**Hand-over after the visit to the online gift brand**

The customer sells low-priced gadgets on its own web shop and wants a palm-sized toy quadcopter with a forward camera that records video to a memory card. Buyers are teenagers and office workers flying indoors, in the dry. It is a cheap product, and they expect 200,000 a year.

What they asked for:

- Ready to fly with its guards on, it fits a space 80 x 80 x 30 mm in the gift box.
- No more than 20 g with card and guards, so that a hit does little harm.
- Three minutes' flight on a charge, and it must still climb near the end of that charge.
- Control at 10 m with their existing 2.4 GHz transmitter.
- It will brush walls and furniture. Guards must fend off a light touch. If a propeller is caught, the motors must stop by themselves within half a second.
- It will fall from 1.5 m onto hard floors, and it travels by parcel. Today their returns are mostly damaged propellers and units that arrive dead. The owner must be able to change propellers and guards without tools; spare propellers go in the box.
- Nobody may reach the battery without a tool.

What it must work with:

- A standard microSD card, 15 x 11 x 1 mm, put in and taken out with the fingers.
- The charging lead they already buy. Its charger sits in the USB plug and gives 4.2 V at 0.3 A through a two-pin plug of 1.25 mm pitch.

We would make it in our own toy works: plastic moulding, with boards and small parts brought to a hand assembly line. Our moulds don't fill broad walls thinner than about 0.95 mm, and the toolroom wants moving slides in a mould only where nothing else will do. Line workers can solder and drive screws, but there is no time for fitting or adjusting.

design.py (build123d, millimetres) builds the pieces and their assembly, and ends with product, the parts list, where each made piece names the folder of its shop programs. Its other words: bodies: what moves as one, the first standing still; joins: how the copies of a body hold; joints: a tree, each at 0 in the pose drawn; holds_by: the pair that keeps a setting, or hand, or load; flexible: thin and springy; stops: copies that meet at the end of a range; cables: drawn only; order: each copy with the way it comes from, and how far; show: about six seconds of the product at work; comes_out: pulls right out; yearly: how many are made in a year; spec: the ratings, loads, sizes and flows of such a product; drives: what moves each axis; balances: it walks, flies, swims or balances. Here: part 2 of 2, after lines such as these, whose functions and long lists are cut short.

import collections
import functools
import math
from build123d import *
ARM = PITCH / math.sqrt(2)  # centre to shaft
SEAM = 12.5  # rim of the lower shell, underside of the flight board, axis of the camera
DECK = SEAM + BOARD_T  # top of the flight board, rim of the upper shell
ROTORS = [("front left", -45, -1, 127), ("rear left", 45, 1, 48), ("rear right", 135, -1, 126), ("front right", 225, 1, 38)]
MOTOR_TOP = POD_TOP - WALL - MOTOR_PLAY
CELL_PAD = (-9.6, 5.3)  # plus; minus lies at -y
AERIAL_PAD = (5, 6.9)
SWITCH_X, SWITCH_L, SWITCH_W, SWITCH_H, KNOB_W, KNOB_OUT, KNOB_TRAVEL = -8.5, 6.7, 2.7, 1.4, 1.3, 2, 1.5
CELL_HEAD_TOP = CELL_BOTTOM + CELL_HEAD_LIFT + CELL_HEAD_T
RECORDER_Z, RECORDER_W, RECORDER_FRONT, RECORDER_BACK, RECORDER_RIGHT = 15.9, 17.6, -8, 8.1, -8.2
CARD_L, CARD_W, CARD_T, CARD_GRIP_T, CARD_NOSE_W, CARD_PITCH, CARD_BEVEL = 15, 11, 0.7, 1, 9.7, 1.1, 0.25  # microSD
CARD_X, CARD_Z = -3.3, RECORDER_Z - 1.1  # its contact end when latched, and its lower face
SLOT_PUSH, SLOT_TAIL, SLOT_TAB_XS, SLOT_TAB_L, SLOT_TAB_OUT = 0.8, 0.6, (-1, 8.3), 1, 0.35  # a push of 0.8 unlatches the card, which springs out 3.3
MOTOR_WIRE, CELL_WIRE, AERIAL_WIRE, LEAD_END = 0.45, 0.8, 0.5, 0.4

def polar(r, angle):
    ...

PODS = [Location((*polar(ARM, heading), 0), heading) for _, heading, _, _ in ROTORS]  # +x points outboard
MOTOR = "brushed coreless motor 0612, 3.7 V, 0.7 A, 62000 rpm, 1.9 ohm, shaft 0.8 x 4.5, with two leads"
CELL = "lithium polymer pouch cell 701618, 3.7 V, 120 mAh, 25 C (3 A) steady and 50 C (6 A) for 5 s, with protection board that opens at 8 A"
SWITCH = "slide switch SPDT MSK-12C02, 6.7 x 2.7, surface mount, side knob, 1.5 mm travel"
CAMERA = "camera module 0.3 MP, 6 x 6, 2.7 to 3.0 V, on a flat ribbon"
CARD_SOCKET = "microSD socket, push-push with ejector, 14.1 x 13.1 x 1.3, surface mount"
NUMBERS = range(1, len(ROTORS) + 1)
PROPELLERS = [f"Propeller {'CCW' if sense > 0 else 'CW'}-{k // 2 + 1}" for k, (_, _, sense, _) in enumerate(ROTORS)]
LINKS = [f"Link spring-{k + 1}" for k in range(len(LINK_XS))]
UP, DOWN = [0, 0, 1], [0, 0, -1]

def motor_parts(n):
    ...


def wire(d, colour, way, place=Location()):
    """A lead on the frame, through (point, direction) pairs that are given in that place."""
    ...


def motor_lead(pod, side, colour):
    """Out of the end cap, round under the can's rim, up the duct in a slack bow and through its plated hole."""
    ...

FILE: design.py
def cell_lead(side, colour):
    """From the protection board in a slack bow, past the charging socket and through its plated hole."""
    x, y = CELL_PAD
    return wire(CELL_WIRE, colour, [((x + 2, side * (y - 2.6), CELL_HEAD_TOP - 0.2), (0, side, 0.6)), ((x + 0.6, side * (y - 0.1), CELL_HEAD_TOP + 2.2), (-0.4, side * 0.3, 1)),
                                    ((x, side * y, SEAM), UP), ((x, side * y, DECK + LEAD_END), UP)])


def aerial():
    """A quarter wave, 31 mm of solid wire: it rises from its pad and stands clear of both boards, along the tail and the right flank."""
    (x, y), lane, low, high, bend = AERIAL_PAD, 9.45, DECK + AERIAL_WIRE / 2, RECORDER_Z + 0.1, 2.5
    return wire(AERIAL_WIRE, "white", [((x, y - 0.5, low), (0, 1, 0)), ((x, y + 0.5, low), (0, 1, 0)), ((x - 0.6, lane - 0.15, low + 1.3), (-0.6, 0.3, 0.8)), ((x - 3.4, lane, high), (-1, 0, 0)),
                                       ((bend - lane, lane, high), (-1, 0, 0)), ((-lane, lane - bend, high), (0, -1, 0)), ((-lane, -4.4, high), (0, -1, 0))])


product = {
    "name": "Nano camera quadcopter",
    "yearly": 200000,
    "pieces": {
        "Lower shell": {"folder": "lower_shell", "material": "ABS", "finish": "white plastic"},
        "Upper shell": {"folder": "upper_shell", "material": "ABS", "finish": "white plastic"},
        "Emblem": {"folder": "emblem", "material": "PET", "finish": "white plastic"},
        "Guard": {"folder": "guard", "material": "PP", "finish": "#e6e4ec plastic"},
        "Propeller CW": {"folder": "propeller_cw", "material": "PP", "finish": "white plastic"},
        "Propeller CCW": {"folder": "propeller_ccw", "material": "PP", "finish": "white plastic"},
        "Flight board": {"folder": "flight_board", "material": "FR4", "finish": "#17603a plastic"},
        "Recorder board": {"folder": "recorder_board", "material": "FR4", "finish": "#17603a plastic"},
        "Foam pad": {"folder": "foam_pad", "material": "foam", "finish": "black foam"},
        "Side pad": {"folder": "side_pad", "material": "foam", "finish": "black foam"},
        "Motor can": {"bought": MOTOR, "material": "steel, nickel plated", "finish": "nickel", "grams": 0.6},
        "Motor magnet": {"bought": MOTOR, "material": "neodymium magnet", "finish": "nickel", "grams": 0.42},
        "Motor bush": {"bought": MOTOR, "material": "sintered bronze", "finish": "bronze", "grams": 0.01},
        "Motor end cap": {"bought": MOTOR, "material": "nylon, with precious-metal brushes", "finish": "#eee6cf plastic", "grams": 0.04},
        "Motor shaft": {"bought": MOTOR, "material": "stainless steel, hardened", "finish": "steel", "grams": 0.06},
        "Motor armature": {"bought": MOTOR, "material": "enamelled copper", "finish": "copper", "grams": 0.16},
        "Cell": {"bought": CELL, "material": "foil pouch, lithium polymer", "finish": "silver foil", "grams": 3},
        "Cell protection": {"bought": CELL, "material": "circuit board under polyimide tape", "finish": "yellow tape", "grams": 0.3},
        "Switch case": {"bought": SWITCH, "material": "nylon in a steel frame", "finish": "steel", "grams": 0.06},
        "Switch knob": {"bought": SWITCH, "material": "nylon", "finish": "black plastic", "grams": 0.01},
        "Charging socket": {"bought": "two-pin socket 53261-02, 1.25 mm pitch, right angle, surface mount, 1 A", "material": "nylon, brass", "finish": "#eee6cf plastic", "grams": 0.07},
        "Link spring": {"bought": "spring contact 2.4 x 0.9, surface mount, free height 2.9, 0.6 N at 2.6, 1.5 A", "material": "phosphor bronze, gold plated", "finish": "gold", "grams": 0.005,
                        "flexible": True},
        "Camera module": {"bought": CAMERA, "material": "plastic, silicon", "finish": "black plastic", "grams": 0.2},
        "Camera lens": {"bought": CAMERA, "material": "acrylic", "finish": "clear", "grams": 0.01},
        "Camera ribbon": {"bought": CAMERA, "material": "polyimide, copper", "finish": "#c9761b plastic", "grams": 0.03, "flexible": True},
        "Card socket": {"bought": CARD_SOCKET, "material": "nylon in a steel shell", "finish": "steel", "grams": 0.4},
        "Card contacts": {"bought": CARD_SOCKET, "material": "phosphor bronze", "finish": "gold", "grams": 0.02, "flexible": True},
        "Memory card": {"bought": "microSD card 2 GB", "material": "epoxy, silicon", "finish": "black plastic", "grams": 0.25},
        "Shell screw": {"bought": "TAPPING 1.2x5"},
        "Recorder screw": {"bought": "TAPPING 1x3"},
    },
    "bodies": {
        "frame": ["Lower shell-1"],
        **{f"{name} rotor": [f"Motor shaft-{n}", f"Motor armature-{n}", prop] for n, prop, (name, *_) in zip(NUMBERS, PROPELLERS, ROTORS)},
        "knob": ["Switch knob-1"],
        "card": ["Memory card-1"],
    },
    "joins": [
        ["Upper shell-1", "Lower shell-1", "snap"],
        ["Emblem-1", "Upper shell-1", "glue"],  # the emblem and the pads are self-adhesive
        *[[f"Motor can-{n}", "Lower shell-1", "press"] for n in NUMBERS],
        *[[f"Guard-{n}", "Lower shell-1", "snap"] for n in NUMBERS],
        *[[prop, f"Motor shaft-{n}", "press"] for n, prop in zip(NUMBERS, PROPELLERS)],
        ["Switch case-1", "Flight board-1", "solder"],
        ["Charging socket-1", "Flight board-1", "solder"],
        *[[link, "Flight board-1", "solder"] for link in LINKS],
        ["Foam pad-1", "Flight board-1", "glue"],
        ["Cell-1", "Foam pad-1", "glue"],
        ["Side pad-1", "Cell-1", "glue"],
        ["Cell protection-1", "Cell-1", "solder"],  # bought on the cell's tabs and taped down
        ["Camera module-1", "Upper shell-1", "glue"],
        ["Camera ribbon-1", "Recorder board-1", "solder"],
        ["Card socket-1", "Recorder board-1", "solder"],
    ],
    "joints": [
        *[{"name": name, "type": "hinge", "on": "frame", "moves": f"{name} rotor", "at": [*polar(ARM, heading), MOTOR_TOP], "axis": [0, 0, sense]} for name, heading, sense, _ in ROTORS],
        {"name": "power", "type": "slide", "on": "frame", "moves": "knob", "at": [SWITCH_X, 0, DECK + SWITCH_H / 2], "axis": [0, 1, 0], "range": [0, KNOB_TRAVEL],
         "holds_by": ["Switch knob-1", "Switch case-1"]},  # by the switch's own detent, which isn't drawn
        {"name": "card", "type": "slide", "on": "frame", "moves": "card", "at": [CARD_X, 0, CARD_Z], "axis": [1, 0, 0], "range": [-SLOT_PUSH, CARD_L + 1], "comes_out": True,
         "holds_by": ["Card contacts-1", "Memory card-1"]},
    ],
    "stops": [*[{"joint": "power", "at": at, "between": ["Switch knob-1", "Switch case-1"]} for at in (0, KNOB_TRAVEL)],
              {"joint": "card", "at": -SLOT_PUSH, "between": ["Memory card-1", "Card socket-1"]}],
    # Direct drive: 0.2 mN m at 0.7 A, and 48000 rpm on the 3.2 V that the loaded cell leaves; the peak of 0.6 mN m takes 1.8 A. A propeller hovers on 0.19 mN m at 37000 rpm.
    # With the cell's sag, the board's losses and the body under the discs, full throttle lifts about 1.2 times the weight on a full cell and 1.1 times on a nearly empty one.
    "drives": [{"joint": name, "by": [f"Motor can-{n}", f"Motor shaft-{n}"], "rated": 0.0002, "peak": 0.0006, "speed": 48000 * 6} for n, (name, *_) in zip(NUMBERS, ROTORS)],
    "balances": True,  # it flies
    # Rails: VBAT, 3.7 V from the cell on 0.8 mm leads, 3 A steady and 5.7 A with all motors blocked; the charging socket lies across it, and the charger is in the USB lead's
    #        housing (4.2 V, 0.3 A). The cell's protection board cuts off a short circuit, overcharge and deep discharge.
    #        VM, the same behind the high-side MOSFET Q5, which the slide switch turns on: it cuts the motors and all else. 100 uF smooth the motors' pulses.
    #        +3V0, 30 mA from regulator U4, for processor, inertial sensor and radio, which work down to 2.4 V.
    #        +2V9, 160 mA from the recorder's own regulator, with 47 uF; when VM sinks to 3.0 V the processor has the recorder close its file.
    # Motors: 0.8 A each at full throttle, from VM through two leads to the low-side MOSFETs Q1 to Q4 (5 A), with a diode across each; no brakes, no encoders.
    #         They return through the shunt R13, by which the processor holds their mean current to 3 A.
    # Sensors: the gyroscope and accelerometer sit on the flight board; the camera reaches the recorder by its ribbon.
    # Recorder: VM, ground and trigger on three spring contacts, which close as the canopy goes on.
    # Stop: zero throttle, a lost signal, or for 0.2 s the current of a blocked propeller turns Q1 to Q4 off.
    "cables": [
        *[motor_lead(pod, side, colour) for pod, (_, _, sense, _) in zip(PODS, ROTORS) for side, colour in zip((1, -1), ("white", "black") if sense > 0 else ("red", "blue"))],
        cell_lead(1, "red"), cell_lead(-1, "black"),
        aerial(),
    ],
    # The flight unit is wired in a jig, open on both sides: each lead goes through its hole and is soldered on top, and each motor is turned with its leads inboard,
    # so that they enter the ducts as the unit goes into the lower shell. The leads and the aerial have no steps of their own
    "order": [
        {"put": ["Lower shell-1"]},
        {"group": "battery", "steps": [
            {"put": ["Cell-1", "Cell protection-1"]},
            {"put": ["Side pad-1"], "from": [-1, 0, 0], "travel": 5},
        ]},
        {"group": "flight unit", "steps": [
            {"put": ["Flight board-1"]},
            {"put": ["Switch case-1", "Switch knob-1"], "from": UP, "travel": 5},
            {"put": ["Charging socket-1"], "from": DOWN, "travel": 5},
            {"put": LINKS, "from": UP, "travel": 5},
            *[{"put": motor_parts(n), "from": DOWN, "travel": 15} for n in NUMBERS],
            {"put": ["Foam pad-1"], "from": DOWN, "travel": 5},
            {"put": ["@battery"], "from": DOWN, "travel": 10},
        ]},
        {"put": ["@flight unit"], "from": UP, "travel": 22},
        {"group": "recorder", "steps": [
            {"put": ["Recorder board-1"]},
            {"put": ["Card socket-1", "Card contacts-1"], "from": DOWN, "travel": 5},
            {"put": ["Camera module-1", "Camera lens-1", "Camera ribbon-1"], "from": UP, "travel": 10},
        ]},
        {"group": "canopy", "steps": [
            {"put": ["Upper shell-1"]},
            {"put": ["Emblem-1"], "from": UP, "travel": 5},
            {"put": ["@recorder"], "from": DOWN, "travel": 12},
            {"put": ["Recorder screw-1", "Recorder screw-2"], "from": DOWN, "travel": 10},
        ]},
        {"put": ["@canopy"], "from": UP, "travel": 16},
        {"put": [f"Shell screw-{n}" for n in NUMBERS], "from": DOWN, "travel": 18},
        {"put": [f"Guard-{n}" for n in NUMBERS], "from": DOWN, "travel": 25},
        {"put": PROPELLERS, "from": UP, "travel": 8},
        {"put": ["Memory card-1"], "from": [1, 0, 0], "travel": 28},
    ],
    "show": [
        {"move": {"power": KNOB_TRAVEL}, "seconds": 0.5},
        {"light": True, "seconds": 0.4},
        {"move": {name: 540 for name, *_ in ROTORS}, "seconds": 1.2, "steady": True},
        {"move": {name: 1980 for name, *_ in ROTORS}, "seconds": 1.6, "steady": True},
        {"move": {name: 3420 if "rear" in name else 2880 for name, *_ in ROTORS}, "seconds": 1.2, "steady": True},
        {"move": {name: (3420 if "rear" in name else 2880) + (1440 if sense > 0 else 900) for name, _, sense, _ in ROTORS}, "seconds": 1.2, "steady": True},
    ],
    "spec": {"grams": 16.2, "volts": 3.7, "watts": 9, "run_hours": 0.05},
}
